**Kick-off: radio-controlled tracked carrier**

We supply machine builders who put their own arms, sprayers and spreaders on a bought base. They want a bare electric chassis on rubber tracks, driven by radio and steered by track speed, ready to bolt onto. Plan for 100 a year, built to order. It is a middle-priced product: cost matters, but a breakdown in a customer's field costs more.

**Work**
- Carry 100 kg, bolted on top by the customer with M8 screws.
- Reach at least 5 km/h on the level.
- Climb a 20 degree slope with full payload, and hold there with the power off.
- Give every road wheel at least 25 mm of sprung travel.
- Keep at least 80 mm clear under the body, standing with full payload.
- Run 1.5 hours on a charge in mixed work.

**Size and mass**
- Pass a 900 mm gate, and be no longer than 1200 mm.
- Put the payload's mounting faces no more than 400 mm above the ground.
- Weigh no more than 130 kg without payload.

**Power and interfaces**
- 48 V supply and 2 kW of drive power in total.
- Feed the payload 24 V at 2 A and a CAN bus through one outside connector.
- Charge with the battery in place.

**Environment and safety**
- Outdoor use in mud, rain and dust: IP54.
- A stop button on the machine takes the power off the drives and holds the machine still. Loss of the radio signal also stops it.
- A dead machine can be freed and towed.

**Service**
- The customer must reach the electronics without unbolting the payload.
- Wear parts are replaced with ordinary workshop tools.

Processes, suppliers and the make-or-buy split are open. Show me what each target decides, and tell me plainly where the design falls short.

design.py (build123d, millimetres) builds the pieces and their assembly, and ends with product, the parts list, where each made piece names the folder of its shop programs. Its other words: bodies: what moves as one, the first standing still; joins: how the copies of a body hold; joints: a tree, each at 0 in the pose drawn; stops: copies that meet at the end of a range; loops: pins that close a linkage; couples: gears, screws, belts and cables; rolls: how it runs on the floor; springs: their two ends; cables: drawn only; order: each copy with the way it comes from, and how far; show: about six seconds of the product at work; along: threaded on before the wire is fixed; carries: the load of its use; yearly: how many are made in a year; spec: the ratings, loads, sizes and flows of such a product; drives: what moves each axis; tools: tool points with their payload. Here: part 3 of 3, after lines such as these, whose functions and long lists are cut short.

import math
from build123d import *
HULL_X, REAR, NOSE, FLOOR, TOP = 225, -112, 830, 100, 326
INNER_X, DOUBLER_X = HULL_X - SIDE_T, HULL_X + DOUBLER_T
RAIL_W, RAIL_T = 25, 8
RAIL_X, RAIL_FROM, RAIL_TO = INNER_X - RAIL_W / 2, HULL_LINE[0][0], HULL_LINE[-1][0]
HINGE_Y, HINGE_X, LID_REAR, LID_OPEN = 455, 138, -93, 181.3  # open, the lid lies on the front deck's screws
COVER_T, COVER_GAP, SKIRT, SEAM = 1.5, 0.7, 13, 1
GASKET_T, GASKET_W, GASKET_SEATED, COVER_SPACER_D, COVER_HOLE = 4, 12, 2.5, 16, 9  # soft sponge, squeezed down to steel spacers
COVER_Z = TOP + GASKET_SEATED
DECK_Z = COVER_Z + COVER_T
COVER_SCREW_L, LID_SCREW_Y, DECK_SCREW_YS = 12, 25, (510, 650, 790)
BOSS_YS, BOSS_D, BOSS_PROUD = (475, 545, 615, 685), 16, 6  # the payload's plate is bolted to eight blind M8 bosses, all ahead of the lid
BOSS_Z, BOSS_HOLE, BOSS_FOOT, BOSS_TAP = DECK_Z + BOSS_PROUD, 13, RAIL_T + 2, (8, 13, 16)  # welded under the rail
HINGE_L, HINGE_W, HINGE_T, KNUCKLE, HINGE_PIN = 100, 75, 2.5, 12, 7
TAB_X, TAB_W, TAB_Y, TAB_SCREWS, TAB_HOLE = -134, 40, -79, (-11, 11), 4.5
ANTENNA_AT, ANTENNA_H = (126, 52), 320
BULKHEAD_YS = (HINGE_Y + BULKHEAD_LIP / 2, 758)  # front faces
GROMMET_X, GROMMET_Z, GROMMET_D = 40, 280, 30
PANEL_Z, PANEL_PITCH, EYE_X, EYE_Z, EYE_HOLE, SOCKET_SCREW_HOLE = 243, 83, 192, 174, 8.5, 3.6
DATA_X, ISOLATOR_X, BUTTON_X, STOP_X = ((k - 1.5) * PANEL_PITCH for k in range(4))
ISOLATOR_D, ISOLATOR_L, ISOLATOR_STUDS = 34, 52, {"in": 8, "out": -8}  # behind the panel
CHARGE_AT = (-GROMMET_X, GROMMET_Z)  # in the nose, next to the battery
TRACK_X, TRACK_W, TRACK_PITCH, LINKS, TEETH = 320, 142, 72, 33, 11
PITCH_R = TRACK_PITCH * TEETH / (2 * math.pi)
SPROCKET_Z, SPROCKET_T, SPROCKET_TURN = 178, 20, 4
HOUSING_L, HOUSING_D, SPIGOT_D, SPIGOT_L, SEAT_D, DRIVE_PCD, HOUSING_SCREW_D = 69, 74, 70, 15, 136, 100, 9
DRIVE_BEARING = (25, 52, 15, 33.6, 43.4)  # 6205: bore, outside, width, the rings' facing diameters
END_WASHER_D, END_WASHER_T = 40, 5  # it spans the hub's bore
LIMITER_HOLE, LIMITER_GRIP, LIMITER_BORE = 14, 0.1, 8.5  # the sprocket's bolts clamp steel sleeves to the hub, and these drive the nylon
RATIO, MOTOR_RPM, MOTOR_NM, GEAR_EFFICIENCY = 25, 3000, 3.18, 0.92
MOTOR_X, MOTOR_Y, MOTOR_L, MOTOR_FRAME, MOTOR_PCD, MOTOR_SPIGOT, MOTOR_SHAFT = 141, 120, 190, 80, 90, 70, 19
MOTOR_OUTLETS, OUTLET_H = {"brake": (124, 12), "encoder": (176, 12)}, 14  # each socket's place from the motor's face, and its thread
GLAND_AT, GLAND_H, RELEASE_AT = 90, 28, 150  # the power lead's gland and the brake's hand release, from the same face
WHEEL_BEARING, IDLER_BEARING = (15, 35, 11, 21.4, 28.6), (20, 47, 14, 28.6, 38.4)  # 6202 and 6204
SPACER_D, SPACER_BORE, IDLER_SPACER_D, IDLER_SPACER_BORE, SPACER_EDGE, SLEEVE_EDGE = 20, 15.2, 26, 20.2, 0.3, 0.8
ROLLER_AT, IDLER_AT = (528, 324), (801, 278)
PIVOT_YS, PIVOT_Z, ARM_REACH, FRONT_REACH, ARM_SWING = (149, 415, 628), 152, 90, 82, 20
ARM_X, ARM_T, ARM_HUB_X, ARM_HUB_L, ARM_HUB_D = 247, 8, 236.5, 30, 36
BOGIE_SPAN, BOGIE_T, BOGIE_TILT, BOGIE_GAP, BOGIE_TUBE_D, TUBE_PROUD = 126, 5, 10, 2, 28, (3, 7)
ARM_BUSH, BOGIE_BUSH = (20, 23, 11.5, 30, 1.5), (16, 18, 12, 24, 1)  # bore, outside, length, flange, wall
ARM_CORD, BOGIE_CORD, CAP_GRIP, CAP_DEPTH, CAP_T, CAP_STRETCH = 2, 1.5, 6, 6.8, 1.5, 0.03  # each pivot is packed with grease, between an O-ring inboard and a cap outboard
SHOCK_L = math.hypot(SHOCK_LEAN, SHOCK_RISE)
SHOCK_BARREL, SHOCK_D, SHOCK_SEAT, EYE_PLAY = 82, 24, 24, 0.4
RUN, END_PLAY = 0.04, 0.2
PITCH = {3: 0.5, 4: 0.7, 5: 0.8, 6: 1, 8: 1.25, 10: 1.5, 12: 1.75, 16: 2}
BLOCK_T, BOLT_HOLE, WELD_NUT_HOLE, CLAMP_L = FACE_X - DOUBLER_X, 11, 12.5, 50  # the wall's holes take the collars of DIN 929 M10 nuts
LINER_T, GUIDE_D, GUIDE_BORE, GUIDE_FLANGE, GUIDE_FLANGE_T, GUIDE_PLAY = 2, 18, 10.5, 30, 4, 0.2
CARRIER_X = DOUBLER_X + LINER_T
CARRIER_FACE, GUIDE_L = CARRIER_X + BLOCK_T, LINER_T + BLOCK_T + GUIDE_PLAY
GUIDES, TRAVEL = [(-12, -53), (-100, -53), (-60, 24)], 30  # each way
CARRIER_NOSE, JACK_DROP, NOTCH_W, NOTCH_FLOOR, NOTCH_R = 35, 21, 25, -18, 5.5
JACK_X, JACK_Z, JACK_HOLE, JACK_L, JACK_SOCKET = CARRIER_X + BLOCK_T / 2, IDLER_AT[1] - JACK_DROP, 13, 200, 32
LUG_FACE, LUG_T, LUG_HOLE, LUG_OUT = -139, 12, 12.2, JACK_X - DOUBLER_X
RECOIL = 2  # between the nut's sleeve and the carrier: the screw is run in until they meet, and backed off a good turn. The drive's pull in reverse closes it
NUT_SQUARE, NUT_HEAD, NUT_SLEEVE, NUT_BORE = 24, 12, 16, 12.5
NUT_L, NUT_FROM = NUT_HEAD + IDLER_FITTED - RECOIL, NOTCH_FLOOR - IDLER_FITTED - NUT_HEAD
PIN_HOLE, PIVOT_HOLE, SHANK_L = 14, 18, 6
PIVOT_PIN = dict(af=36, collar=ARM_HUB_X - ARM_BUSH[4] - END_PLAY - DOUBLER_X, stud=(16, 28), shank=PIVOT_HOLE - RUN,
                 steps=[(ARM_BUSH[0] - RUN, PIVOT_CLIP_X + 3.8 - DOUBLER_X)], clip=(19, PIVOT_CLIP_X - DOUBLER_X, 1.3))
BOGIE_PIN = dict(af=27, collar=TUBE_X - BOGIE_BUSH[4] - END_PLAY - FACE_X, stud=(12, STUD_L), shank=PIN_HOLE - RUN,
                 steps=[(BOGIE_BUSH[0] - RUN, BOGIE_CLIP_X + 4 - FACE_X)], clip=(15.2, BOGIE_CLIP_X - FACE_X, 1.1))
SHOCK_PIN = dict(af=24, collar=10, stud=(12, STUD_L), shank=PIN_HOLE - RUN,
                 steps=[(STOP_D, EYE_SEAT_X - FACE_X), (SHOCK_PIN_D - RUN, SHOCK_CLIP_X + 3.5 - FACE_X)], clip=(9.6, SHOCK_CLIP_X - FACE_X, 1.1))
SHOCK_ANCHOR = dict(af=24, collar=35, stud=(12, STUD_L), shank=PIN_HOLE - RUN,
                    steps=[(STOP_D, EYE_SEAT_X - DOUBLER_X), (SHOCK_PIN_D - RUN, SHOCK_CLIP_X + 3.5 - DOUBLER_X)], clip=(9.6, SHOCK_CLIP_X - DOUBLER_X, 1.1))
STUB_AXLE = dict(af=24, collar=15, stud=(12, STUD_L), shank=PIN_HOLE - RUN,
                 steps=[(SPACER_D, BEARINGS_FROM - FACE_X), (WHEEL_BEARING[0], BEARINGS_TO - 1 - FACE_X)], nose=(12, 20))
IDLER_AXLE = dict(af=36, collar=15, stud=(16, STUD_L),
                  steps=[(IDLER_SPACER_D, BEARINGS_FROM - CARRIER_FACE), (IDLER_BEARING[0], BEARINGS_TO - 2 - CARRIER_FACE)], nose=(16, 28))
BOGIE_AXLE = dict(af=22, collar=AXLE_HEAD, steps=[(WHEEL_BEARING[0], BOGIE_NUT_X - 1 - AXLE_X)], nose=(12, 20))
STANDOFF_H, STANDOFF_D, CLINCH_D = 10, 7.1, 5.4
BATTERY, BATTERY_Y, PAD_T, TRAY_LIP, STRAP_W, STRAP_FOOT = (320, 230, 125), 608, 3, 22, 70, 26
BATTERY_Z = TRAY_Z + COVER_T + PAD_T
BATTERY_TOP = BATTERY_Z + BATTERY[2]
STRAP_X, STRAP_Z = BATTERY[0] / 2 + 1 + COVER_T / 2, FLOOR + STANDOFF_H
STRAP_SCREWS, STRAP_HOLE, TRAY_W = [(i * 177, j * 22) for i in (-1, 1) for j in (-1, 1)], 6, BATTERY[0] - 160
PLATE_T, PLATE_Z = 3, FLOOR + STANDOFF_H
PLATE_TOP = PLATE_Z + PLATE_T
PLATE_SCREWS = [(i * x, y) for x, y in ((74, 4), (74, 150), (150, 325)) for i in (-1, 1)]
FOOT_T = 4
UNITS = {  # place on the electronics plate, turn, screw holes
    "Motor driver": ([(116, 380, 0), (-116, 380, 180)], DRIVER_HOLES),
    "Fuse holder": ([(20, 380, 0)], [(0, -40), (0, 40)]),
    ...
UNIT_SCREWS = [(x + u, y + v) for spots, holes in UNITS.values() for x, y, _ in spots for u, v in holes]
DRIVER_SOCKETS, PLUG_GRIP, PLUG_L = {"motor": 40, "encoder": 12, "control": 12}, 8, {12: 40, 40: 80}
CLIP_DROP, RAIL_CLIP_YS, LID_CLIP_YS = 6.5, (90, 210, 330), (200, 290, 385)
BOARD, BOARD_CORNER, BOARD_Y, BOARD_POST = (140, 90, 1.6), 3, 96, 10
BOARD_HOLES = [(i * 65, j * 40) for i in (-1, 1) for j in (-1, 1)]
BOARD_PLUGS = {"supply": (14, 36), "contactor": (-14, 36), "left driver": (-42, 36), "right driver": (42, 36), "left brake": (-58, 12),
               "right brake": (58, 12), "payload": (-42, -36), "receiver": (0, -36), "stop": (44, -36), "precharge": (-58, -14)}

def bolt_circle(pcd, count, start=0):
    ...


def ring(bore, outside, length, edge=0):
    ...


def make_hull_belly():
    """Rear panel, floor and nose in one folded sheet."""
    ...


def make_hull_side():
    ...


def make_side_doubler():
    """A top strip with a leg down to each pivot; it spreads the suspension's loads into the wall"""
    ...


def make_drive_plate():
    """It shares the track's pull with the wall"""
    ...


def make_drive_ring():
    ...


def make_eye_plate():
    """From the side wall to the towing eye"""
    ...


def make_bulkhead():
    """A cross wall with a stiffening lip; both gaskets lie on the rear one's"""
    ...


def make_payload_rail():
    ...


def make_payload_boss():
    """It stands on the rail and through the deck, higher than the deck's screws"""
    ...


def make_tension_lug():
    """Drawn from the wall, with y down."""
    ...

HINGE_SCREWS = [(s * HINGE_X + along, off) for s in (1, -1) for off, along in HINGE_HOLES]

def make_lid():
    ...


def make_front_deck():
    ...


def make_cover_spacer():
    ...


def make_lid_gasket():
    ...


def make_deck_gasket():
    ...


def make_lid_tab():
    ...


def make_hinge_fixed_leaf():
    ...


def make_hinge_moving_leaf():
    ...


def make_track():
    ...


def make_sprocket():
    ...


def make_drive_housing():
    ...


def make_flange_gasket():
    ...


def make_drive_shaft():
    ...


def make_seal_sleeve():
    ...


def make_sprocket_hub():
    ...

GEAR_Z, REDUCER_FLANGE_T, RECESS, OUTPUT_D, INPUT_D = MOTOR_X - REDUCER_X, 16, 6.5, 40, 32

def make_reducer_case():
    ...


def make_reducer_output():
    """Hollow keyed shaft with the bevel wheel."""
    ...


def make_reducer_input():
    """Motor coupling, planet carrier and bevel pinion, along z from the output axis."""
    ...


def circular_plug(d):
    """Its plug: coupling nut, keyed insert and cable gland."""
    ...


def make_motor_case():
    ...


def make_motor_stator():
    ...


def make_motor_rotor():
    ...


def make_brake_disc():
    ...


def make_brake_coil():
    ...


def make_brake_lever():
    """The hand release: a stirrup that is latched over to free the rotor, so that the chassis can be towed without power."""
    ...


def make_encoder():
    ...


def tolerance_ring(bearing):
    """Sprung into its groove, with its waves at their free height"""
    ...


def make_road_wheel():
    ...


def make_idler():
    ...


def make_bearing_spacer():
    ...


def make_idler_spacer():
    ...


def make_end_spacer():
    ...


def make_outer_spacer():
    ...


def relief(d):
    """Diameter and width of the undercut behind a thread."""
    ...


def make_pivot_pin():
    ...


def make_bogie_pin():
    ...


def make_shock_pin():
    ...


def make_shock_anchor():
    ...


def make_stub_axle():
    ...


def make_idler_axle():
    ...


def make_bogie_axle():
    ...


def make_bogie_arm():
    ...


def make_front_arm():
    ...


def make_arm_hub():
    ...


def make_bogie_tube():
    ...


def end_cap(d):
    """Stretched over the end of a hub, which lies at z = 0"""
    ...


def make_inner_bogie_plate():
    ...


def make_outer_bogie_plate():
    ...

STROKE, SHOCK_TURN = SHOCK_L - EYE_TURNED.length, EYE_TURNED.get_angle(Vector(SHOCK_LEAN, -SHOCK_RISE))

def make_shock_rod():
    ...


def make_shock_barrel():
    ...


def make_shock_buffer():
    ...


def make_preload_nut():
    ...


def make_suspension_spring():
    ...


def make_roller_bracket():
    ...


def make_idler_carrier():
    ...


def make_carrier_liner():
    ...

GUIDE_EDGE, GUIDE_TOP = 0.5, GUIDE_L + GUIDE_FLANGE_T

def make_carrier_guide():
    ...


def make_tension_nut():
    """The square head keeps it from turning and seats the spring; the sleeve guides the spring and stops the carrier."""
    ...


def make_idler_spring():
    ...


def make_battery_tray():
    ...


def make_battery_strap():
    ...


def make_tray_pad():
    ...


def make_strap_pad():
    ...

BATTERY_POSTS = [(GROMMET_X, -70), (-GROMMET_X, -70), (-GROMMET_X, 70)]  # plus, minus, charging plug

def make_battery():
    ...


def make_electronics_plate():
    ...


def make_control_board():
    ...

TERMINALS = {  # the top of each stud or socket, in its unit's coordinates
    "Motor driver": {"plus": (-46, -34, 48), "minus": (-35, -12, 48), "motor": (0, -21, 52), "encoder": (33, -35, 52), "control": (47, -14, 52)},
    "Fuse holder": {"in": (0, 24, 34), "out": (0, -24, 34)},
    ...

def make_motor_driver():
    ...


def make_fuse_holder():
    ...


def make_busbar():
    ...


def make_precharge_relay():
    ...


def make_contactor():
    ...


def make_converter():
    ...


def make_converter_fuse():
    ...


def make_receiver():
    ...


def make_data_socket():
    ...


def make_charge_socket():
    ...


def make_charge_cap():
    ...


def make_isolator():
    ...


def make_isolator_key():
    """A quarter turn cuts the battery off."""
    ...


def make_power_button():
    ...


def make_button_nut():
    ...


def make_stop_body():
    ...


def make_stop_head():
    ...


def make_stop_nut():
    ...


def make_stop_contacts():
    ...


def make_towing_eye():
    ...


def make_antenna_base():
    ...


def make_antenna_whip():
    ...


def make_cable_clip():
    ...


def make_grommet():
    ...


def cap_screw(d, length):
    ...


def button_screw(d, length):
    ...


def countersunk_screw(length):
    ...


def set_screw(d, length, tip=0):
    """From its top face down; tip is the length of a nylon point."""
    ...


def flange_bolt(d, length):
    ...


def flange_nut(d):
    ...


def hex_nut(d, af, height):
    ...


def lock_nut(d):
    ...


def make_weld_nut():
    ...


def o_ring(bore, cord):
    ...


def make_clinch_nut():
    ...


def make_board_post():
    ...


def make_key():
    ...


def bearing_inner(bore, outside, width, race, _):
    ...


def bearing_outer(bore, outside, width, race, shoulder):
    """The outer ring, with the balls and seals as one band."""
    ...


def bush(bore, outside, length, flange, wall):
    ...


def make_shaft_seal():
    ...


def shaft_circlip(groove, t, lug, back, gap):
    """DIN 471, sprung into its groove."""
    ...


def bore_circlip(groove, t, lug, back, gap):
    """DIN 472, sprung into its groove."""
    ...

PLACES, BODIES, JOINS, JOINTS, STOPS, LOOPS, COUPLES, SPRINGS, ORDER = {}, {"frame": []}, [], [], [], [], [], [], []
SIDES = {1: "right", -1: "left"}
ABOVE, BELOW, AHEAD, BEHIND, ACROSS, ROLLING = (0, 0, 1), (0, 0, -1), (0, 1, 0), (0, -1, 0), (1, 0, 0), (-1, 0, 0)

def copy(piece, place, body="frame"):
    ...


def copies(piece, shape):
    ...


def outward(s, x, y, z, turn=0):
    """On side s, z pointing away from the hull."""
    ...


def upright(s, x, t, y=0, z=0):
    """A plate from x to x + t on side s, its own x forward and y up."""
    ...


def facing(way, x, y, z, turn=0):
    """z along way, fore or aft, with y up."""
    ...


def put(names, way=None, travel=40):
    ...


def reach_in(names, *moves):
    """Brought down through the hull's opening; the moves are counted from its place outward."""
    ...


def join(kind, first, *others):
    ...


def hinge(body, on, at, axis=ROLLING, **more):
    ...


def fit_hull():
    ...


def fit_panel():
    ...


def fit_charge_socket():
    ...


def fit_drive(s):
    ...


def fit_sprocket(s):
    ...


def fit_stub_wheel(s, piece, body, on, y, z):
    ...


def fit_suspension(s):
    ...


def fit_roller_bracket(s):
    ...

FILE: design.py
def fit_tensioner(s):
    name, out, (y, z) = SIDES[s], (s, 0, 0), IDLER_AT
    slide, setting, jack = f"{name} idler carrier", f"{name} tensioner", f"{name} tension screw"
    on_axis = lambda u: (s * JACK_X, y + u, JACK_Z)
    forward = lambda u: Location(Plane(on_axis(u), x_dir=out, z_dir=AHEAD))
    liner, carrier = copy("Carrier liner", upright(s, DOUBLER_X, LINER_T, y, z)), copy("Idler carrier", upright(s, CARRIER_X, BLOCK_T, y, z), slide)
    guides = [copy("Carrier guide", outward(s, DOUBLER_X, y + u, z + v)) for u, v in GUIDES]
    bolts = [copy("Clamp bolt", outward(s, DOUBLER_X + GUIDE_TOP, y + u, z + v)) for u, v in GUIDES]
    nut, spring = copy("Tension nut", forward(NUT_FROM), setting), copy("Idler spring", forward(NUT_FROM + NUT_HEAD))
    lock = copy("Lock screw", outward(s, JACK_X + NUT_SQUARE / 2, y + NUT_FROM + NUT_HEAD / 2, JACK_Z), setting)
    bolt = copy("Tension screw", forward(JACK_SOCKET), jack)
    collars = [copy("Jam nut", forward(LUG_FACE + END_PLAY + 6 * k), jack) for k in range(2)] + [copy("Axle nut", facing(BEHIND, *on_axis(LUG_FACE - LUG_T - END_PLAY)), jack)]
    ORDER.extend([put(liner, out), put(carrier, out), put(guides, out), put(bolts, out, 60), put(copy("Idler axle", outward(s, CARRIER_FACE, y, z), slide), out, 30),
                  {"group": setting, "steps": [put(nut), put(spring, AHEAD, 70)]}, put(f"@{setting}", out), *[put(collar, out) for collar in collars],
                  put(bolt, AHEAD, JACK_L + 10), put(lock, out, 15)])
    JOINTS.append({"name": setting, "type": "slide", "on": "frame", "moves": setting, "at": on_axis(NUT_FROM), "axis": AHEAD, "range": [-TRAVEL, TRAVEL], "holds_by": [lock, bolt]})
    JOINTS.append({"name": slide, "type": "slide", "on": setting, "moves": slide, "at": on_axis(NOTCH_FLOOR), "axis": AHEAD, "range": [-RECOIL, TRAVEL], "holds_by": "load"})  # the track holds it back
    STOPS.extend([{"joint": slide, "at": -RECOIL, "between": [carrier, nut]}, {"joint": slide, "at": TRAVEL, "between": [carrier, guides[0]]}])
    SPRINGS.append({"copy": spring, "from": [setting, on_axis(NUT_FROM + NUT_HEAD)], "to": [slide, on_axis(NOTCH_FLOOR)]})
    hinge(jack, "frame", on_axis(LUG_FACE), BEHIND, range=[-TRAVEL * 360 / PITCH[12], TRAVEL * 360 / PITCH[12]])
    COUPLES.append({"follows": setting, "drive": jack, "ratio": PITCH[12] / 360, "between": [nut, bolt]})


def fit_track(s):
    name = SIDES[s]
    fit_stub_wheel(s, "Road wheel", f"{name} top roller", "frame", *ROLLER_AT)
    fit_stub_wheel(s, "Idler", f"{name} idler", f"{name} idler carrier", *IDLER_AT)
    # The endless belt is worked over the wheels with the idler drawn back. It runs round them, but counts with the frame
    ORDER.append({"put": [copy("Track", upright(s, TRACK_X, 0))], "in_place": "wound"})


def fit_electrics():
    plate = copy("Electronics plate", Pos(0, 0, PLATE_Z))
    units = [copy(name, Pos(x, y, PLATE_TOP) * Rot(0, 0, turn)) for name, (spots, _) in UNITS.items() for x, y, turn in spots]
    nuts = [copy("Clinch nut", Pos(x, y, PLATE_Z) * Rot(180, 0, 0)) for x, y in UNIT_SCREWS]
    join("press", plate, *nuts)
    board_z = PLATE_TOP + BOARD_POST
    ORDER.append({"group": "electrics", "steps": [
        put(plate), put(nuts, BELOW, 20), put(units, ABOVE), put([copy("Unit screw", Pos(x, y, PLATE_TOP + FOOT_T)) for x, y in UNIT_SCREWS], ABOVE, 80),
        put([copy("Board post", Pos(x, BOARD_Y + y, PLATE_TOP)) for x, y in BOARD_HOLES], ABOVE), put(copy("Control board", Pos(0, BOARD_Y, board_z)), ABOVE),
        put([copy("Board screw", Pos(x, BOARD_Y + y, board_z + BOARD[2])) for x, y in BOARD_HOLES], ABOVE)]})
    ORDER.extend([put("@electrics", ABOVE, 240), put([copy("Floor screw", Pos(x, y, PLATE_TOP)) for x, y in PLATE_SCREWS], ABOVE, 240)])
    sockets = [(place * Pos(TERMINALS["Motor driver"][which]), d) for place in PLACES["Motor driver"] for which, d in DRIVER_SOCKETS.items()]
    sockets += [(place * Location((0, MOTOR_FRAME / 2 + OUTLET_H, z), (-90, 0, 0)), d) for place in PLACES["Motor case"] for z, d in MOTOR_OUTLETS.values()]
    ORDER.append(put([copy("Power plug" if d > 12 else "Signal plug", place) for place, d in sockets], ABOVE, 200))
    clips = [copy("Cable clip", Pos(RAIL_X, y, TOP - RAIL_T)) for y in RAIL_CLIP_YS]
    join("glue", "Payload rail-1", *clips)
    ORDER.append(reach_in(clips, (0, 0, -4), (-35, 0, 0)))
    under, over = copy("Tray pad", Pos(0, BATTERY_Y, BATTERY_Z - PAD_T)), copy("Strap pad", Pos(0, BATTERY_Y, BATTERY_TOP))
    battery, strap = copy("Battery", Pos(0, BATTERY_Y, BATTERY_Z)), copy("Battery strap", Pos(0, BATTERY_Y, STRAP_Z))
    join("glue", "Battery tray-1", under)
    join("glue", strap, over)
    screws = [copy("Floor screw", Pos(x, BATTERY_Y + y, STRAP_Z + COVER_T)) for x, y in STRAP_SCREWS]
    ORDER.append({"group": "strap", "steps": [put(strap), put(over, BELOW, 150)]})
    ORDER.extend(put(names, ABOVE, 240) for names in (under, battery, "@strap", screws))


def fit_covers():
    gaskets = [copy(piece, Pos(0, 0, TOP - (GASKET_T - GASKET_SEATED) / 2)) for piece in ("Lid gasket", "Deck gasket")]
    join("glue", "Payload rail-1", *gaskets)
    deck, lid = copy("Front deck", Pos(0, HINGE_Y, COVER_Z)), copy("Lid", Pos(0, HINGE_Y, COVER_Z) * Rot(0, 0, 180), "lid")
    spots = {"frame": [(x, HINGE_Y + off) for x, off in HINGE_SCREWS], "lid": [(x, HINGE_Y - off) for x, off in HINGE_SCREWS]}
    tab_spots = [(TAB_X + u, TAB_Y) for u in TAB_SCREWS]
    nuts = {body: [copy("Clinch nut", Pos(x, y, COVER_Z) * Rot(180, 0, 0), body) for x, y in points + tab_spots * (body == "lid")] for body, points in spots.items()}
    join("press", deck, *nuts["frame"])
    join("press", lid, *nuts["lid"])
    antenna = [copy(piece, Pos(*ANTENNA_AT, DECK_Z), "lid") for piece in ("Antenna base", "Antenna whip")]
    ORDER.extend([put(gaskets, ABOVE), {"group": "deck", "steps": [put(deck), put(nuts["frame"], BELOW, 20)]}, put("@deck", ABOVE),
                  put([copy("Deck screw", Pos(s * RAIL_X, y, DECK_Z)) for s in SIDES for y in DECK_SCREW_YS], ABOVE, 25)])
    clips = [copy("Cable clip", Pos(ANTENNA_AT[0], y, COVER_Z), "lid") for y in LID_CLIP_YS]
    join("glue", lid, *clips)
    ORDER.extend([{"group": "lid", "steps": [
        put(lid), put(nuts["lid"] + clips, BELOW, 20), put(copy("Lid tab", Pos(TAB_X, TAB_Y, DECK_Z), "lid"), ABOVE, 20),
        put([copy("Tab screw", Pos(x, y, DECK_Z + COVER_T), "lid") for x, y in tab_spots], ABOVE, 15), put(antenna, ABOVE, 25),
        put(copy("Antenna nut", Pos(*ANTENNA_AT, COVER_Z) * Rot(180, 0, 0), "lid"), BELOW, 25)]}, put("@lid", ABOVE)])
    for s in SIDES:
        place = Pos(s * HINGE_X, HINGE_Y, DECK_Z) * Rot(0, 0, -90)
        ORDER.append(put([copy("Hinge fixed leaf", place), copy("Hinge moving leaf", place, "lid")], ABOVE, 20))
    ORDER.append(put([copy("Hinge screw", Pos(x, y, DECK_Z + HINGE_T), body) for body, points in spots.items() for x, y in points], ABOVE, 20))
    undone = (COVER_SCREW_L + 2) * 360 / PITCH[8]
    for s, name in SIDES.items():
        ORDER.append(put(copy("Lid screw", Pos(s * RAIL_X, LID_SCREW_Y, DECK_Z), f"{name} lid screw"), ABOVE, 25))
        JOINTS.append({"name": f"{name} lid screw", "type": "screw", "on": "frame", "moves": f"{name} lid screw", "at": (s * RAIL_X, LID_SCREW_Y, DECK_Z), "axis": ABOVE,
                       "pitch": PITCH[8], "range": [0, undone], "comes_out": True})
    hinge("lid", "frame", (0, HINGE_Y, DECK_Z + KNUCKLE / 2), range=[0, LID_OPEN], after={f"{name} lid screw": undone for name in SIDES.values()})
    STOPS.append({"joint": "lid", "at": LID_OPEN, "between": [lid, f"Deck screw-{len(DECK_SCREW_YS)}"]})


fit_hull()
fit_panel()
fit_charge_socket()
for side in SIDES:
    fit_drive(side)
for side in SIDES:
    fit_tensioner(side)
    fit_roller_bracket(side)
    fit_suspension(side)
    fit_sprocket(side)
    fit_track(side)
fit_electrics()
fit_covers()


# ---------------------------------------------------------------- harness

def terminal(name, which, number=0):
    plug_top = PLUG_L[DRIVER_SOCKETS[which]] - PLUG_GRIP if which in DRIVER_SOCKETS else 0
    return tuple((PLACES[name][number] * Pos(TERMINALS[name][which]) * Pos(0, 0, plug_top)).position)


def plug(name):
    return (BOARD_PLUGS[name][0], BOARD_Y + BOARD_PLUGS[name][1], PLATE_TOP + BOARD_POST + BOARD[2])


def laid(d, corners, body="frame"):
    """Points and directions along straight runs, with bends of 3.5 diameters' radius."""
    points = [Vector(c) for c in corners]
    ways = [(b - a).normalized() for a, b in zip(points, points[1:])]
    through = [(points[0], ways[0])]
    for corner, before, after in zip(points[1:], ways, ways[1:]):
        reach = 3.5 * d * math.tan(math.radians(before.get_angle(after)) / 2)
        through += [(corner - before * reach, before), (corner + after * reach, after)]
    return [[body, [round(v, 2) for v in p], [round(v, 3) for v in w]] for p, w in through + [(points[-1], ways[-1])]]


def lead(d, colour, *corners):
    return {"d": d, "finish": f"{colour} rubber", "through": laid(d, corners)}


def arch(d, colour, start, end, high, *via):
    """Up from one terminal, across at one height, and down onto another."""
    return lead(d, colour, start, *[(*p[:2], high) for p in (start, *via, end)], end)


def harness():
    plus, minus, charge = ((x, BATTERY_Y + y, BATTERY_TOP + 14) for x, y in BATTERY_POSTS)
    behind = BULKHEAD_YS[0] - 30
    from_panel = lambda x, depth, z=PANEL_Z: [(x, REAR + depth, z), (x, REAR + 90, z)]
    down = lambda end, z=PANEL_Z: [(*end[:2], z), end]
    isolator = lambda stud, end, high=262: lead(7, "red", *from_panel(ISOLATOR_X + ISOLATOR_STUDS[stud], ISOLATOR_L), (ISOLATOR_X + ISOLATOR_STUDS[stud], 20, high), *down(end, high))
    cables = [
        arch(7, "red", plus, terminal("Fuse holder", "in"), GROMMET_Z, (GROMMET_X, behind)),
        arch(7, "black", minus, terminal("Busbar", "battery"), GROMMET_Z, (-GROMMET_X, behind)),
        isolator("in", terminal("Fuse holder", "out")),
        isolator("out", terminal("Contactor", "in")),
        arch(3, "red", terminal("Contactor", "in"), terminal("Converter fuse", "in"), 200),
        arch(3, "red", terminal("Converter fuse", "out"), terminal("Converter", "plus"), 168),
        arch(3, "red", terminal("Converter fuse", "out"), terminal("Precharge relay", "in"), 182),
        arch(3, "red", terminal("Precharge relay", "out"), terminal("Contactor", "out"), 204),
        arch(3, "black", terminal("Busbar", "converter"), terminal("Converter", "minus"), 172),
        arch(5, "grey", terminal("Converter", "out"), plug("supply"), 176),
        arch(4, "grey", plug("contactor"), terminal("Contactor", "coil"), 194, (-62, 200)),
        arch(4, "grey", plug("precharge"), terminal("Precharge relay", "coil"), 186),
        arch(3, "grey", plug("receiver"), terminal("Receiver", "bus"), 156),
    ]
    for number, (s, name) in enumerate(SIDES.items()):
        on_motor = lambda z, high: (s * MOTOR_X, MOTOR_Y + z, SPROCKET_Z + MOTOR_FRAME / 2 + high)
        brake, encoder = (on_motor(z, OUTLET_H + PLUG_L[d] - PLUG_GRIP) for z, d in MOTOR_OUTLETS.values())
        cables += [
            arch(5.5, "red", terminal("Contactor", "out"), terminal("Motor driver", "plus", number), 222 + 8 * number),
            arch(5.5, "black", terminal("Busbar", name), terminal("Motor driver", "minus", number), 200),
            arch(12, "orange", terminal("Motor driver", "motor", number), on_motor(GLAND_AT, GLAND_H), 300),
            arch(6, "green", terminal("Motor driver", "encoder", number), encoder, 286),
            arch(4, "grey", plug(f"{name} brake"), brake, 279, (s * 170, 180), (s * 172, 230)),
            arch(5, "violet", plug(f"{name} driver"), terminal("Motor driver", "control", number), 242, (s * 86, 190), (s * 86, 318), (s * 166, 318)),
        ]
    under_rail, under_lid = TOP - RAIL_T - CLIP_DROP, COVER_Z - CLIP_DROP
    cables += [
        lead(6, "grey", *from_panel(DATA_X, 20), *down(plug("payload"))),
        lead(5, "yellow", *from_panel(STOP_X, 47), *down(plug("stop"))),
        lead(4, "grey", (BUTTON_X, REAR + 30, PANEL_Z), (BUTTON_X, REAR + 90, PANEL_Z), *down(terminal("Converter", "enable"))),
        lead(6, "blue", (CHARGE_AT[0], NOSE - 20, CHARGE_AT[1]), *down(charge, CHARGE_AT[1])),
    ]
    foot, aerial = (*ANTENNA_AT, DECK_Z - 14), terminal("Receiver", "aerial")
    on_lid = laid(3, [foot, (*ANTENNA_AT, TOP - 26), (ANTENNA_AT[0], 120, TOP - 26), (ANTENNA_AT[0], 170, under_lid), (ANTENNA_AT[0], LID_CLIP_YS[-1] + 8, under_lid)], "lid")
    in_hull = laid(3, [(RAIL_X, HINGE_Y - 110, under_rail), (RAIL_X, 50, under_rail), *down(aerial, TOP - 50)])
    loop = [["frame", [150, HINGE_Y - 24, TOP - 40], [0.6, 0, -0.8]], ["frame", [186, HINGE_Y - 66, TOP - 76], [0, -1, 0]]]  # slack for the open lid
    return cables + [{"d": 3, "finish": "black rubber", "through": on_lid + loop + in_hull}]


if __name__ == "__main__":
    assembly = Compound(children=[
        *copies("Hull belly", make_hull_belly()),  # Hull belly
        *copies("Hull side", make_hull_side()),  # Hull side
        *copies("Side doubler", make_side_doubler()),  # Side doubler
        *copies("Drive plate", make_drive_plate()),  # Drive plate
        *copies("Drive ring", make_drive_ring()),  # Drive ring
        *copies("Eye plate", make_eye_plate()),  # Eye plate
        *copies("Cover spacer", make_cover_spacer()),  # Cover spacer
        *copies("Bulkhead", make_bulkhead()),  # Bulkhead
        *copies("Payload rail", make_payload_rail()),  # Payload rail
        *copies("Payload boss", make_payload_boss()),  # Payload boss
        *copies("Tension lug", make_tension_lug()),  # Tension lug
        *copies("Battery tray", make_battery_tray()),  # Battery tray
        *copies("Battery strap", make_battery_strap()),  # Battery strap
        *copies("Lid", make_lid()),  # Lid
        *copies("Front deck", make_front_deck()),  # Front deck
        *copies("Lid tab", make_lid_tab()),  # Lid tab
        *copies("Lid gasket", make_lid_gasket()),  # Lid gasket

        *copies("Deck gasket", make_deck_gasket()),  # Deck gasket
        *copies("Tray pad", make_tray_pad()),  # Tray pad
        *copies("Strap pad", make_strap_pad()),  # Strap pad
        *copies("Flange gasket", make_flange_gasket()),  # Flange gasket
        *copies("Drive housing", make_drive_housing()),  # Drive housing
        *copies("Drive shaft", make_drive_shaft()),  # Drive shaft
        *copies("Seal sleeve", make_seal_sleeve()),  # Seal sleeve
        *copies("Sprocket hub", make_sprocket_hub()),  # Sprocket hub
        *copies("Sprocket", make_sprocket()),  # Sprocket
        *copies("Road wheel", make_road_wheel()),  # Road wheel
        *copies("Idler", make_idler()),  # Idler
        *copies("Bearing spacer", make_bearing_spacer()),  # Bearing spacer
        *copies("Idler spacer", make_idler_spacer()),  # Idler spacer
        *copies("End spacer", make_end_spacer()),  # End spacer
        *copies("Outer spacer", make_outer_spacer()),  # Outer spacer
        *copies("Pivot pin", make_pivot_pin()),  # Pivot pin
        *copies("Bogie pin", make_bogie_pin()),  # Bogie pin
        *copies("Shock pin", make_shock_pin()),  # Shock pin
        *copies("Shock anchor", make_shock_anchor()),  # Shock anchor
        *copies("Stub axle", make_stub_axle()),  # Stub axle
        *copies("Idler axle", make_idler_axle()),  # Idler axle
        *copies("Bogie axle", make_bogie_axle()),  # Bogie axle
        *copies("Bogie arm", make_bogie_arm()),  # Bogie arm
        *copies("Front arm", make_front_arm()),  # Front arm
        *copies("Arm hub", make_arm_hub()),  # Arm hub
        *copies("Inner bogie plate", make_inner_bogie_plate()),  # Inner bogie plate
        *copies("Outer bogie plate", make_outer_bogie_plate()),  # Outer bogie plate
        *copies("Bogie tube", make_bogie_tube()),  # Bogie tube
        *copies("Suspension spring", make_suspension_spring()),  # Suspension spring
        *copies("Roller bracket", make_roller_bracket()),  # Roller bracket
        *copies("Idler carrier", make_idler_carrier()),  # Idler carrier
        *copies("Carrier liner", make_carrier_liner()),  # Carrier liner
        *copies("Carrier guide", make_carrier_guide()),  # Carrier guide
        *copies("Tension nut", make_tension_nut()),  # Tension nut
        *copies("Idler spring", make_idler_spring()),  # Idler spring
        *copies("Electronics plate", make_electronics_plate()),  # Electronics plate
        *copies("Control board", make_control_board()),  # Control board
        *copies("Track", make_track()),  # Track
        *copies("Motor case", make_motor_case()),  # Motor case
        *copies("Motor stator", make_motor_stator()),  # Motor stator
        *copies("Motor rotor", make_motor_rotor()),  # Motor rotor
        *copies("Brake coil", make_brake_coil()),  # Brake coil
        *copies("Brake disc", make_brake_disc()),  # Brake disc
        *copies("Brake lever", make_brake_lever()),  # Brake lever
        *copies("Encoder", make_encoder()),  # Encoder
        *copies("Reducer case", make_reducer_case()),  # Reducer case
        *copies("Reducer output", make_reducer_output()),  # Reducer output
        *copies("Reducer input", make_reducer_input()),  # Reducer input
        *copies("Shock barrel", make_shock_barrel()),  # Shock barrel
        *copies("Shock rod", make_shock_rod()),  # Shock rod
        *copies("Shock buffer", make_shock_buffer()),  # Shock buffer
        *copies("Preload nut", make_preload_nut()),  # Preload nut
        *copies("Drive bearing outer", bearing_outer(*DRIVE_BEARING)),  # Drive bearing outer
        *copies("Drive bearing inner", bearing_inner(*DRIVE_BEARING)),  # Drive bearing inner
        *copies("Wheel bearing outer", bearing_outer(*WHEEL_BEARING)),  # Wheel bearing outer
        *copies("Wheel bearing inner", bearing_inner(*WHEEL_BEARING)),  # Wheel bearing inner
        *copies("Idler bearing outer", bearing_outer(*IDLER_BEARING)),  # Idler bearing outer
        *copies("Idler bearing inner", bearing_inner(*IDLER_BEARING)),  # Idler bearing inner
        *copies("Wheel tolerance ring", tolerance_ring(WHEEL_BEARING)),  # Wheel tolerance ring
        *copies("Idler tolerance ring", tolerance_ring(IDLER_BEARING)),  # Idler tolerance ring
        *copies("Shaft seal", make_shaft_seal()),  # Shaft seal
        *copies("Arm bush", bush(*ARM_BUSH)),  # Arm bush
        *copies("Bogie bush", bush(*BOGIE_BUSH)),  # Bogie bush
        *copies("Arm seal", o_ring(ARM_BUSH[3], ARM_CORD)),  # Arm seal
        *copies("Bogie seal", o_ring(BOGIE_BUSH[3], BOGIE_CORD)),  # Bogie seal
        *copies("Arm cap", end_cap(ARM_HUB_D)),  # Arm cap
        *copies("Bogie cap", end_cap(BOGIE_TUBE_D)),  # Bogie cap
        *copies("Thrust washer", ring(20, 28, 1)),  # Thrust washer
        *copies("Pivot circlip", shaft_circlip(19, 1.2, 4, 2.6, 3.6)),  # Pivot circlip
        *copies("Bogie circlip", shaft_circlip(15.2, 1, 3.7, 2.2, 3.3)),  # Bogie circlip
        *copies("Shock circlip", shaft_circlip(9.6, 1, 3.3, 1.8, 2.4)),  # Shock circlip
        *copies("Wheel circlip", bore_circlip(37, 1.5, 5.4, 3.4, 6.8)),  # Wheel circlip
        *copies("Idler circlip", bore_circlip(49.5, 1.75, 6.4, 4.4, 7.2)),  # Idler circlip
        *copies("Housing circlip", bore_circlip(55, 2, 6.7, 4.7, 7.6)),  # Housing circlip
        *copies("Shaft key", make_key()),  # Shaft key
        *copies("Hinge fixed leaf", make_hinge_fixed_leaf()),  # Hinge fixed leaf
        *copies("Hinge moving leaf", make_hinge_moving_leaf()),  # Hinge moving leaf
        *copies("Towing eye", make_towing_eye()),  # Towing eye
        *copies("Cable clip", make_cable_clip()),  # Cable clip
        *copies("Power plug", circular_plug(DRIVER_SOCKETS["motor"])),  # Power plug
        *copies("Signal plug", circular_plug(12)),  # Signal plug
        *copies("Grommet", make_grommet()),  # Grommet
        *copies("Battery", make_battery()),  # Battery
        *copies("Motor driver", make_motor_driver()),  # Motor driver
        *copies("Fuse holder", make_fuse_holder()),  # Fuse holder
        *copies("Busbar", make_busbar()),  # Busbar
        *copies("Isolator", make_isolator()),  # Isolator
        *copies("Isolator key", make_isolator_key()),  # Isolator key
        *copies("Precharge relay", make_precharge_relay()),  # Precharge relay
        *copies("Contactor", make_contactor()),  # Contactor
        *copies("Converter", make_converter()),  # Converter
        *copies("Converter fuse", make_converter_fuse()),  # Converter fuse
        *copies("Receiver", make_receiver()),  # Receiver
        *copies("Antenna base", make_antenna_base()),  # Antenna base
        *copies("Antenna whip", make_antenna_whip()),  # Antenna whip
        *copies("Data socket", make_data_socket()),  # Data socket
        *copies("Charge socket", make_charge_socket()),  # Charge socket
        *copies("Charge cap", make_charge_cap()),  # Charge cap
        *copies("Power button", make_power_button()),  # Power button
        *copies("Button nut", make_button_nut()),  # Button nut
        *copies("Stop body", make_stop_body()),  # Stop body
        *copies("Stop head", make_stop_head()),  # Stop head
        *copies("Stop nut", make_stop_nut()),  # Stop nut
        *copies("Stop contacts", make_stop_contacts()),  # Stop contacts
        *copies("Pivot nut", flange_nut(16)),  # Pivot nut
        *copies("Stud nut", flange_nut(12)),  # Stud nut
        *copies("Weld nut", make_weld_nut()),  # Weld nut
        *copies("Eye nut", flange_nut(8)),  # Eye nut
        *copies("Clamp bolt", flange_bolt(10, CLAMP_L)),  # Clamp bolt
        *copies("End bolt", flange_bolt(10, 25)),  # End bolt
        *copies("Sprocket bolt", flange_bolt(8, 30)),  # Sprocket bolt
        *copies("Sprocket sleeve", ring(LIMITER_BORE, LIMITER_HOLE + LIMITER_GRIP, SPROCKET_T, SPACER_EDGE)),  # Sprocket sleeve
        *copies("End washer", ring(10.5, END_WASHER_D, END_WASHER_T)),  # End washer
        *copies("Board post", make_board_post()),  # Board post
        *copies("Axle nut", lock_nut(12)),  # Axle nut
        *copies("Axle washer", ring(13, 24, 2.5)),  # Axle washer
        *copies("Idler nut", lock_nut(16)),  # Idler nut
        *copies("Idler washer", ring(17, 30, 3)),  # Idler washer
        *copies("Jam nut", hex_nut(12, 18, 6)),  # Jam nut
        *copies("Antenna nut", hex_nut(12, 18, 6)),  # Antenna nut
        *copies("Tension screw", set_screw(12, JACK_L)),  # Tension screw
        *copies("Lock screw", set_screw(6, 6, 1.6)),  # Lock screw
        *copies("Housing screw", cap_screw(8, 45)),  # Housing screw
        *copies("Motor screw", cap_screw(6, 20)),  # Motor screw
        *copies("Floor screw", cap_screw(5, 10)),  # Floor screw
        *copies("Unit screw", cap_screw(4, 10)),  # Unit screw
        *copies("Socket screw", button_screw(3, 10)),  # Socket screw
        *copies("Socket nut", lock_nut(3)),  # Socket nut
        *copies("Board screw", button_screw(3, 6)),  # Board screw
        *copies("Tab screw", button_screw(4, 5)),  # Tab screw
        *copies("Hinge screw", countersunk_screw(8)),  # Hinge screw
        *copies("Deck screw", button_screw(8, COVER_SCREW_L)),  # Deck screw
        *copies("Lid screw", button_screw(8, COVER_SCREW_L)),  # Lid screw
        *copies("Clinch nut", make_clinch_nut()),  # Clinch nut
        *copies("Floor standoff", ring(5, STANDOFF_D, STANDOFF_H)),  # Floor standoff
    ])


def made(folder, material, finish, **more):
    return {"folder": folder, "material": material, "finish": finish, **more}


def bought(name, material, finish, grams, *threads, **more):
    return {"bought": name, "material": material, "finish": finish, "grams": grams, **({"threads": list(threads)} if threads else {}), **more}


def thread(male, d, start, end, pitch=None, at=(0, 0)):
    return {"male": male, "d": d, "pitch": pitch or PITCH[d], "from": [*at, start], "to": [*at, end]}


def pin_threads(sizes):
    studs = [thread(True, d, -length, -relief(d)[1] - SHANK_L * ("shank" in sizes)) for d, length in [sizes["stud"]]] if "stud" in sizes else []
    end = sizes["steps"][-1][1]
    return studs + ([thread(True, d, end + length, end + relief(d)[1]) for d, length in [sizes["nose"]]] if "nose" in sizes else [])


STEEL, SHAFT_STEEL, ALUMINIUM, BLACK, ZINC = "mild steel S235", "steel C45", "aluminium 6061-T6", "#101012 paint", "zinc steel"
ARM_STEEL, PIN_STEEL = "structural steel S355", "alloy steel 42CrMo4"  # the pins' bar is bought quenched and tempered
MOTOR = "brushless servo motor 80 frame, 48 V 1000 W, 3000 rpm, 3.18 N m, with 24 V 4 N m spring brake and its latching hand release, Hall sensors, 2500-line encoder and 4 x 6 mm2 flying lead"
REDUCER = "right-angle planetary bevel reducer 25:1, 150 N m peak, 25 mm hollow keyed shaft"
DAMPER = f"coil-over shock absorber damper, {SHOCK_L:.0f} mm between 10 mm eyes, {STROKE:.0f} mm stroke"
HINGE = "stainless butt hinge 100 x 75 x 2.5"
STOP = "emergency stop switch for a 22 mm hole, red 40 mm mushroom, twist release, 2 NC, 10 A, IP65"
SEAL_SCREW = f"button head sealing screw M8 x {COVER_SCREW_L}, A2, with an O-ring under its head"
BUTTON = "panel push button 19 mm, latching, 5 A, with its O-ring"
CHARGE = "flanged charging socket, 2 touch-proof female contacts, 60 V 20 A, IP67, with flange gasket and tethered cap"
ISOLATOR = "panel battery isolator switch 60 V 100 A, IP67, with flange gasket, terminal boots and a knurled quarter-turn key with detent and lanyard"
ANTENNA = "spring-base whip antenna 433 MHz, sealed through-hole mount"
TORQUE = round(MOTOR_NM * RATIO * GEAR_EFFICIENCY)


def driving(distance, seconds, bump=0):
    move = {"roll": distance}
    for name in SIDES.values():
        move[f"{name} sprocket"] = round(math.degrees(distance / PITCH_R))
        move.update({f"{name} arm {k}": ARM_SWING * (k == bump) for k in (1, 2, 3)})
        move.update({f"{name} bogie {k}": -ARM_SWING * (k == bump) for k in (1, 2)})
    return {"move": move, "seconds": seconds}


product = {
    "name": "Electric rubber-tracked chassis",
    "yearly": 100,
    "pieces": {
        "Hull belly": made("hull_belly", STEEL, BLACK),
        "Hull side": made("hull_side", STEEL, BLACK),
        "Side doubler": made("side_doubler", ARM_STEEL, BLACK),
        "Drive plate": made("drive_plate", STEEL, BLACK),
        "Drive ring": made("drive_ring", STEEL, BLACK),
        "Eye plate": made("eye_plate", STEEL, BLACK),
        "Cover spacer": made("cover_spacer", STEEL, BLACK),
        "Bulkhead": made("bulkhead", STEEL, BLACK),
        "Payload rail": made("payload_rail", STEEL, BLACK),
        "Payload boss": made("payload_boss", STEEL, BLACK),
        "Tension lug": made("tension_lug", ARM_STEEL, BLACK),
        "Battery tray": made("battery_tray", STEEL, BLACK),
        "Battery strap": made("battery_strap", STEEL, ZINC),
        "Lid": made("lid", STEEL, BLACK),
        "Front deck": made("front_deck", STEEL, BLACK),
        "Lid tab": made("lid_tab", "stainless steel 304", "stainless steel"),
        "Lid gasket": made("lid_gasket", "foam", "black foam"),
        "Deck gasket": made("deck_gasket", "foam", "black foam"),
        "Tray pad": made("tray_pad", "foam", "black foam"),
        "Strap pad": made("strap_pad", "foam", "black foam"),
        "Flange gasket": made("flange_gasket", "rubber NBR", "black rubber"),
        "Drive housing": made("drive_housing", "aluminium A356", BLACK),
        "Drive shaft": made("drive_shaft", SHAFT_STEEL, ZINC),
        "Seal sleeve": made("seal_sleeve", "stainless steel 304", "stainless steel"),
        "Sprocket hub": made("sprocket_hub", SHAFT_STEEL, ZINC),
        "Sprocket": made("sprocket", "PA6", "black plastic"),
        "Road wheel": made("road_wheel", "PA6", "black plastic"),
        "Idler": made("idler", "PA6", "black plastic"),
        "Bearing spacer": made("bearing_spacer", STEEL, ZINC),
        "Idler spacer": made("idler_spacer", STEEL, ZINC),
        "End spacer": made("end_spacer", STEEL, ZINC),
        "Outer spacer": made("outer_spacer", STEEL, ZINC),
        "Pivot pin": made("pivot_pin", PIN_STEEL, ZINC, threads=pin_threads(PIVOT_PIN)),
        "Bogie pin": made("bogie_pin", PIN_STEEL, ZINC, threads=pin_threads(BOGIE_PIN)),
        "Shock pin": made("shock_pin", PIN_STEEL, ZINC, threads=pin_threads(SHOCK_PIN)),
        "Shock anchor": made("shock_anchor", PIN_STEEL, ZINC, threads=pin_threads(SHOCK_ANCHOR)),
        "Stub axle": made("stub_axle", PIN_STEEL, ZINC, threads=pin_threads(STUB_AXLE)),
        "Idler axle": made("idler_axle", PIN_STEEL, ZINC, threads=pin_threads(IDLER_AXLE)),
        "Bogie axle": made("bogie_axle", PIN_STEEL, ZINC, threads=pin_threads(BOGIE_AXLE)),
        "Bogie arm": made("bogie_arm", ARM_STEEL, BLACK),
        "Front arm": made("front_arm", ARM_STEEL, BLACK),
        "Arm hub": made("arm_hub", STEEL, BLACK),
        "Inner bogie plate": made("inner_bogie_plate", STEEL, BLACK),
        "Outer bogie plate": made("outer_bogie_plate", STEEL, BLACK),
        "Bogie tube": made("bogie_tube", STEEL, BLACK),
        "Suspension spring": made("suspension_spring", "spring steel", "#8a1420 paint"),
        "Roller bracket": made("roller_bracket", ALUMINIUM, "black anodised aluminium", threads=[thread(False, 12, BLOCK_T - SHANK_L - 1, 0)]),
        "Idler carrier": made("idler_carrier", ALUMINIUM, "black anodised aluminium", threads=[thread(False, 16, BLOCK_T, 0)]),
        "Carrier liner": made("carrier_liner", "acetal (POM)", "black plastic"),
        "Carrier guide": made("carrier_guide", "stainless steel 304", "stainless steel"),
        "Tension nut": made("tension_nut", SHAFT_STEEL, ZINC),
        "Idler spring": made("idler_spring", "spring steel", BLACK),
        "Electronics plate": made("electronics_plate", "aluminium 5052-H32", "aluminium"),
        "Control board": made("control_board", "FR4", "green"),

        "Track": bought(f"endless rubber track belt {TRACK_W} x {TRACK_PITCH} x {LINKS}, aramid cord", "rubber", "#26272b rubber", 6000),
        "Motor case": bought(MOTOR, ALUMINIUM, "black paint", 850, *[
            {"male": True, "d": d, "pitch": 1, "from": [0, MOTOR_FRAME / 2 + OUTLET_H, z], "to": [0, MOTOR_FRAME / 2 + 5, z]} for z, d in MOTOR_OUTLETS.values()]),
        "Motor stator": bought(MOTOR, "copper", "copper", 1400),
        "Motor rotor": bought(MOTOR, SHAFT_STEEL, "bright steel", 900),
        "Brake coil": bought(MOTOR, STEEL, ZINC, 560),
        "Brake disc": bought(MOTOR, STEEL, "dark grey steel", 70),
        "Brake lever": bought(MOTOR, STEEL, ZINC, 85),
        "Encoder": bought(MOTOR, "PA6", "black plastic", 40),
        "Reducer case": bought(REDUCER, "aluminium A380", "aluminium", 1800, *[thread(False, 8, 0, -REDUCER_FLANGE_T, at=p) for p in bolt_circle(DRIVE_PCD, 6)],
                               *[{"male": False, "d": 6, "pitch": 1, "from": [MOTOR_Y, u, GEAR_Z + v], "to": [MOTOR_Y - 14, u, GEAR_Z + v]} for u, v in bolt_circle(MOTOR_PCD, 4, 45)]),
        "Reducer output": bought(REDUCER, SHAFT_STEEL, "bright steel", 1000),
        "Reducer input": bought(REDUCER, SHAFT_STEEL, "bright steel", 600),
        "Shock barrel": bought(DAMPER, ALUMINIUM, "black paint", 80, thread(True, SHOCK_D, SHOCK_L - 15, SHOCK_L - 40, 1.5)),
        "Shock rod": bought(DAMPER, SHAFT_STEEL, "chrome", 92),
        "Shock buffer": bought(DAMPER, "rubber", "black rubber", 4),
        "Preload nut": bought("slotted spring seat nut M24 x 1.5", ALUMINIUM, "aluminium", 13, thread(False, SHOCK_D, 0, 7, 1.5)),
        "Drive bearing outer": {"bought": "BEARING 6205"},
        "Drive bearing inner": {"bought": "BEARING 6205"},
        "Wheel bearing outer": {"bought": "BEARING 6202"},
        "Wheel bearing inner": {"bought": "BEARING 6202"},
        "Idler bearing outer": {"bought": "BEARING 6204"},
        "Idler bearing inner": {"bought": "BEARING 6204"},
        "Wheel tolerance ring": bought("tolerance ring AN 35 x 8, 0.3 mm strip", "stainless spring steel 301", "stainless steel", 2.4, flexible=True),
        "Idler tolerance ring": bought("tolerance ring AN 47 x 8, 0.3 mm strip", "stainless spring steel 301", "stainless steel", 3.2, flexible=True),
        "Shaft seal": bought("rotary shaft seal 35 x 52 x 7, type AS, nbr", "rubber", "black rubber", 17.9),
        "Arm bush": bought("flanged composite bush 20 x 23 x 11.5, flange 30", "mild steel strip with sintered bronze and PTFE lining", "tin-plated steel", 12),
        "Bogie bush": bought("flanged composite bush 16 x 18 x 12, flange 24", "mild steel strip with sintered bronze and PTFE lining", "tin-plated steel", 6.3),
        "Arm seal": {"bought": "ORING 30x2"},
        "Bogie seal": {"bought": "ORING 24x1.5"},
        "Arm cap": bought(f"push-on nitrile rubber end cap for {ARM_HUB_D} mm tube", "rubber", "black rubber", 5),
        "Bogie cap": bought(f"push-on nitrile rubber end cap for {BOGIE_TUBE_D} mm tube", "rubber", "black rubber", 3.5),
        "Thrust washer": bought("shim ring DIN 988 20 x 28 x 1", "spring steel", "bright steel", 2.4),
        "Pivot circlip": bought("shaft circlip DIN 471 20 x 1.2, groove 19 x 1.3", "spring steel", "blackened spring steel", 1.3),
        "Bogie circlip": bought("shaft circlip DIN 471 16 x 1, groove 15.2 x 1.1", "spring steel", "blackened spring steel", 0.8),
        "Shock circlip": bought("shaft circlip DIN 471 10 x 1, groove 9.6 x 1.1", "spring steel", "blackened spring steel", 0.4),
        "Wheel circlip": bought("bore circlip DIN 472 35 x 1.5, groove 37 x 1.6", "spring steel", "blackened spring steel", 3.3),
        "Idler circlip": bought("bore circlip DIN 472 47 x 1.75, groove 49.5 x 1.85", "spring steel", "blackened spring steel", 6.7),
        "Housing circlip": bought("bore circlip DIN 472 52 x 2, groove 55 x 2.15", "spring steel", "blackened spring steel", 8.8),
        "Shaft key": bought("parallel key DIN6885 A 8 x 7 x 40, steel C45", SHAFT_STEEL, "bright steel", 16.8),
        "Hinge fixed leaf": bought(HINGE, "stainless steel 304", "stainless steel", 126),
        "Hinge moving leaf": bought(HINGE, "stainless steel 304", "stainless steel", 88),
        "Towing eye": bought("eye bolt DIN580 M8, 140 kg, stainless A2", "stainless steel 304", "stainless steel", 47, thread(True, 8, -13, 0)),
        "Grommet": bought("push-in rubber grommet for a 30 mm hole, 30 x 24, 2 mm panel", "rubber", "black rubber", 4.2, flexible=True),

        "Battery": bought("lithium-ion battery pack 48 V 30 Ah with BMS protection and thermistor, 80 A, fused charging port, two carrying handles", "PVC", "blue plastic", 9000),
        "Motor driver": bought("servo motor driver 48 V 30 A, 60 A peak, CAN, enable input", ALUMINIUM, "dark grey paint", 480,
                               *[thread(True, d, z, z - 9, 1.5 if d > 12 else 1, (x, y)) for which, d in DRIVER_SOCKETS.items() for x, y, z in [TERMINALS["Motor driver"][which]]]),
        "Power plug": bought("keyed circular plug M40, 4 pins, 70 A", "zinc", "nickel", 300, thread(False, 40, -PLUG_GRIP, 0, 1.5)),
        "Signal plug": bought("keyed circular plug M12, 12 pins, 1.5 A", "zinc", "nickel", 22, thread(False, 12, -PLUG_GRIP, 0, 1)),
        "Cable clip": bought("self-adhesive cable clip for 6 mm", "PA6", "black plastic", 1),
        "Fuse holder": bought("ANL fuse 80 A 80 V in covered holder", "PA6", "black plastic", 90),
        "Busbar": bought("negative busbar 100 A, 4 studs, with insulating cover", "PA6", "black plastic", 80),
        "Isolator": bought(ISOLATOR, "zinc", "nickel", 180),
        "Isolator key": bought(ISOLATOR, "zinc", "nickel", 45),
        "Precharge relay": bought("precharge relay 60 V 10 A with 47 ohm 25 W resistor, coil 24 V 1 W", "PA6", "grey plastic", 80),
        "Contactor": bought("DC contactor 48 V 100 A, coil 24 V 6 W, with terminal cover", "PA6", "grey plastic", 190),
        "Converter": bought("DC-DC converter 48 V to 24 V 5 A, remote on/off", ALUMINIUM, "aluminium", 280),
        "Converter fuse": bought("blade fuse 5 A 58 V in holder", "PA6", "black plastic", 25),
        "Receiver": bought("radio receiver 433 MHz, 5 V, S.BUS output with failsafe", "ABS", "black plastic", 20),
        "Antenna base": bought(ANTENNA, "ABS", "black plastic", 45, thread(True, 12, -14, 0, 1)),
        "Antenna whip": bought(ANTENNA, "stainless steel 304", "chrome", 60),
        "Data socket": bought("flanged circular socket, 4 female contacts, 24 V 2 A and CAN, IP67, with flange gasket", "PA6", "#303034 plastic", 25),
        "Charge socket": bought(CHARGE, "zinc", "nickel", 70, thread(True, 30, 16, 4, 1.5)),
        "Charge cap": bought(CHARGE, "zinc", "nickel", 35, thread(False, 30, 5, 16, 1.5)),
        "Power button": bought(BUTTON, ALUMINIUM, "blackened steel", 22, thread(True, 19, 0, -16, 1)),
        "Button nut": bought(BUTTON, "brass C360", "nickel", 4, thread(False, 19, 0, 3, 1)),
        "Stop body": bought(STOP, "PA6", "black plastic", 14, thread(True, 22, -13, -0.5, 1.5)),
        "Stop head": bought(STOP, "PA6", "red plastic", 14),
        "Stop nut": bought(STOP, "PA6", "grey plastic", 4, thread(False, 22, 0, 6, 1.5)),
        "Stop contacts": bought(STOP, "PA6", "grey plastic", 28),

        "Pivot nut": bought("serrated flange nut M16, class 8, zinc plated, DIN 6923", "steel, class 8", ZINC, 52, thread(False, 16, 0, 16)),
        "Stud nut": bought("serrated flange nut M12, class 8, zinc plated, DIN 6923", "steel, class 8", ZINC, 22.3, thread(False, 12, 0, 12)),
        "Weld nut": bought("hexagon weld nut DIN 929 M10", STEEL, BLACK, 9, thread(False, 10, 0, 8)),
        "Eye nut": bought("serrated flange nut M8, class 8, zinc plated, DIN 6923", "steel, class 8", ZINC, 7.9, thread(False, 8, 0, 8)),
        "Clamp bolt": bought(f"hex flange bolt M10 x {CLAMP_L}, class 8.8, zinc plated, DIN 6921", "steel, class 8.8", ZINC, 45, thread(True, 10, 26 - CLAMP_L, -CLAMP_L)),
        "End bolt": bought("hex flange bolt M10 x 25, class 8.8, zinc plated, DIN 6921", "steel, class 8.8", ZINC, 30, thread(True, 10, -3, -25)),
        "Sprocket bolt": bought("hex flange bolt M8 x 30, class 8.8, zinc plated, DIN 6921", "steel, class 8.8", ZINC, 20, thread(True, 8, -8, -30)),
        "Sprocket sleeve": bought(f"compression limiter M8 x {SPROCKET_T} for a {LIMITER_HOLE} mm hole, steel, zinc plated", SHAFT_STEEL, ZINC, 15.5),
        "End washer": bought(f"thick shaft end washer M10 x {END_WASHER_D} x {END_WASHER_T}", STEEL, ZINC, 46),
        "Board post": bought("brass hexagon pillar M3 x 10, male-female", "brass", "brass", 2.2, thread(True, 3, -0.75, -6), thread(False, 3, 10, 4)),
        "Axle nut": {"bought": "ISO7040 M12"},
        "Axle washer": {"bought": "ISO7089 M12"},
        "Idler nut": {"bought": "ISO7040 M16"},
        "Idler washer": {"bought": "ISO7089 M16"},
        "Jam nut": {"bought": "ISO4035 M12"},
        "Antenna nut": {"bought": "ISO4035 M12x1"},
        "Tension screw": bought(f"fully threaded socket set screw DIN 913 M12 x {JACK_L}, 45H, zinc plated", "steel, class 8.8", ZINC, 150, thread(True, 12, 0, -JACK_L)),
        "Lock screw": bought("socket set screw M6 x 6 with nylon tip, A2", "stainless steel 304", "stainless steel", 0.9, thread(True, 6, 0, -4.4)),
        "Housing screw": {"bought": "ISO4762 M8x45"},
        "Motor screw": {"bought": "ISO4762 M6x20"},
        "Floor screw": {"bought": "ISO4762 M5x10"},
        "Unit screw": {"bought": "ISO4762 M4x10"},
        "Socket screw": {"bought": "ISO7380 M3x10", "finish": "stainless steel"},
        "Socket nut": {"bought": "ISO10511 M3"},
        "Board screw": {"bought": "ISO7380 M3x6", "finish": "stainless steel"},
        "Tab screw": {"bought": "ISO7380 M4x5", "finish": "stainless steel"},
        "Hinge screw": {"bought": "ISO10642 M4x8", "finish": "stainless steel"},
        "Deck screw": bought(SEAL_SCREW, "stainless steel 304", "blackened steel", 7.5, thread(True, 8, 0, -COVER_SCREW_L)),
        "Lid screw": bought(SEAL_SCREW, "stainless steel 304", "stainless steel", 7.5, thread(True, 8, 0, -COVER_SCREW_L)),
        "Clinch nut": {"bought": "CLINCH M4"},
        "Floor standoff": {"bought": f"STANDOFF M5x{STANDOFF_H}"},
    },
    "bodies": BODIES,
    # The welds are MIG fillets, unbroken round the hull's skin. Threadlocker holds every screw and stud without a lock nut, but for the
    # sealing screws and the tensioners' lock screws, and seals those that pass the skin; it is no join here
    "joins": JOINS,
    "joints": JOINTS,
    "stops": STOPS,
    "loops": LOOPS,
    "couples": COUPLES,
    "springs": SPRINGS,
    # The drivers limit the motors' current to the reducers' peak torque.
    "drives": [{"joint": f"{name} sprocket", "by": [f"Motor stator-{k}", f"Motor rotor-{k}"], "rated": TORQUE, "peak": 150, "speed": MOTOR_RPM * 6 / RATIO, "brake": True}
               for k, name in enumerate(SIDES.values(), 1)],
    "tools": [{"on": "Payload boss-1", "at": [0, sum(BOSS_YS) / len(BOSS_YS), BOSS_Z], "payload_kg": 100}],
    "rolls": {"along": AHEAD, "wheels": []},  # it runs on its tracks, and steers by their speeds
    # 48 V, 47 A rated, limited to 70 A: battery > 80 A fuse > isolator in the rear panel > contactor > both drivers, back by the busbar; 10 mm2, then 6 mm2 to each driver.
    # Precharge, 1.2 A for a second: isolator > 5 A fuse > precharge relay and its resistor > both drivers. The contactor closes once they report the voltage by CAN.
    # Charging, 54.6 V 10 A: charge socket in the nose > the battery's own fused charging plug (blue).
    # 24 V 5 A: isolator > 5 A fuse > converter, switched on by the power button > control board, 5 A fuse; 2 A of it to the data socket, with CAN.
    # 24 V safe: control board > the stop button's contacts (yellow) > contactor coil 0.25 A, precharge relay coil 0.04 A, both brakes 0.5 A each, both drivers'
    # enable inputs. So the stop button and the power button each take all voltage off the drivers.
    # 5 V 0.5 A and 3.3 V: regulators on the control board, for the receiver (with the antenna's coaxial lead), the coil transistors' gates, processor and CAN.
    # Each motor: 25 A, 55 A peak, by its own 4 x 6 mm2 lead (orange) and a 70 A plug on its driver; Hall sensors and encoder to the same driver (green);
    # brake from its transistor on the control board (grey). Each driver: CAN and enable from the control board (violet).
    "cables": harness(),
    "order": ORDER,
    "show": [driving(300, 1), driving(480, 0.6, bump=3), driving(680, 0.6, bump=2), driving(920, 0.6, bump=1), driving(1100, 0.6), driving(0, 2.6)],
    "carries": [{"on": [name for name in BODIES["frame"] if name.startswith("Payload boss")], "newtons": 1000}],
    "spec": {"size": [780, 1050, None], "grams": 110000, "volts": 48, "watts": 2000, "ip": 54, "run_hours": 1.5},
}
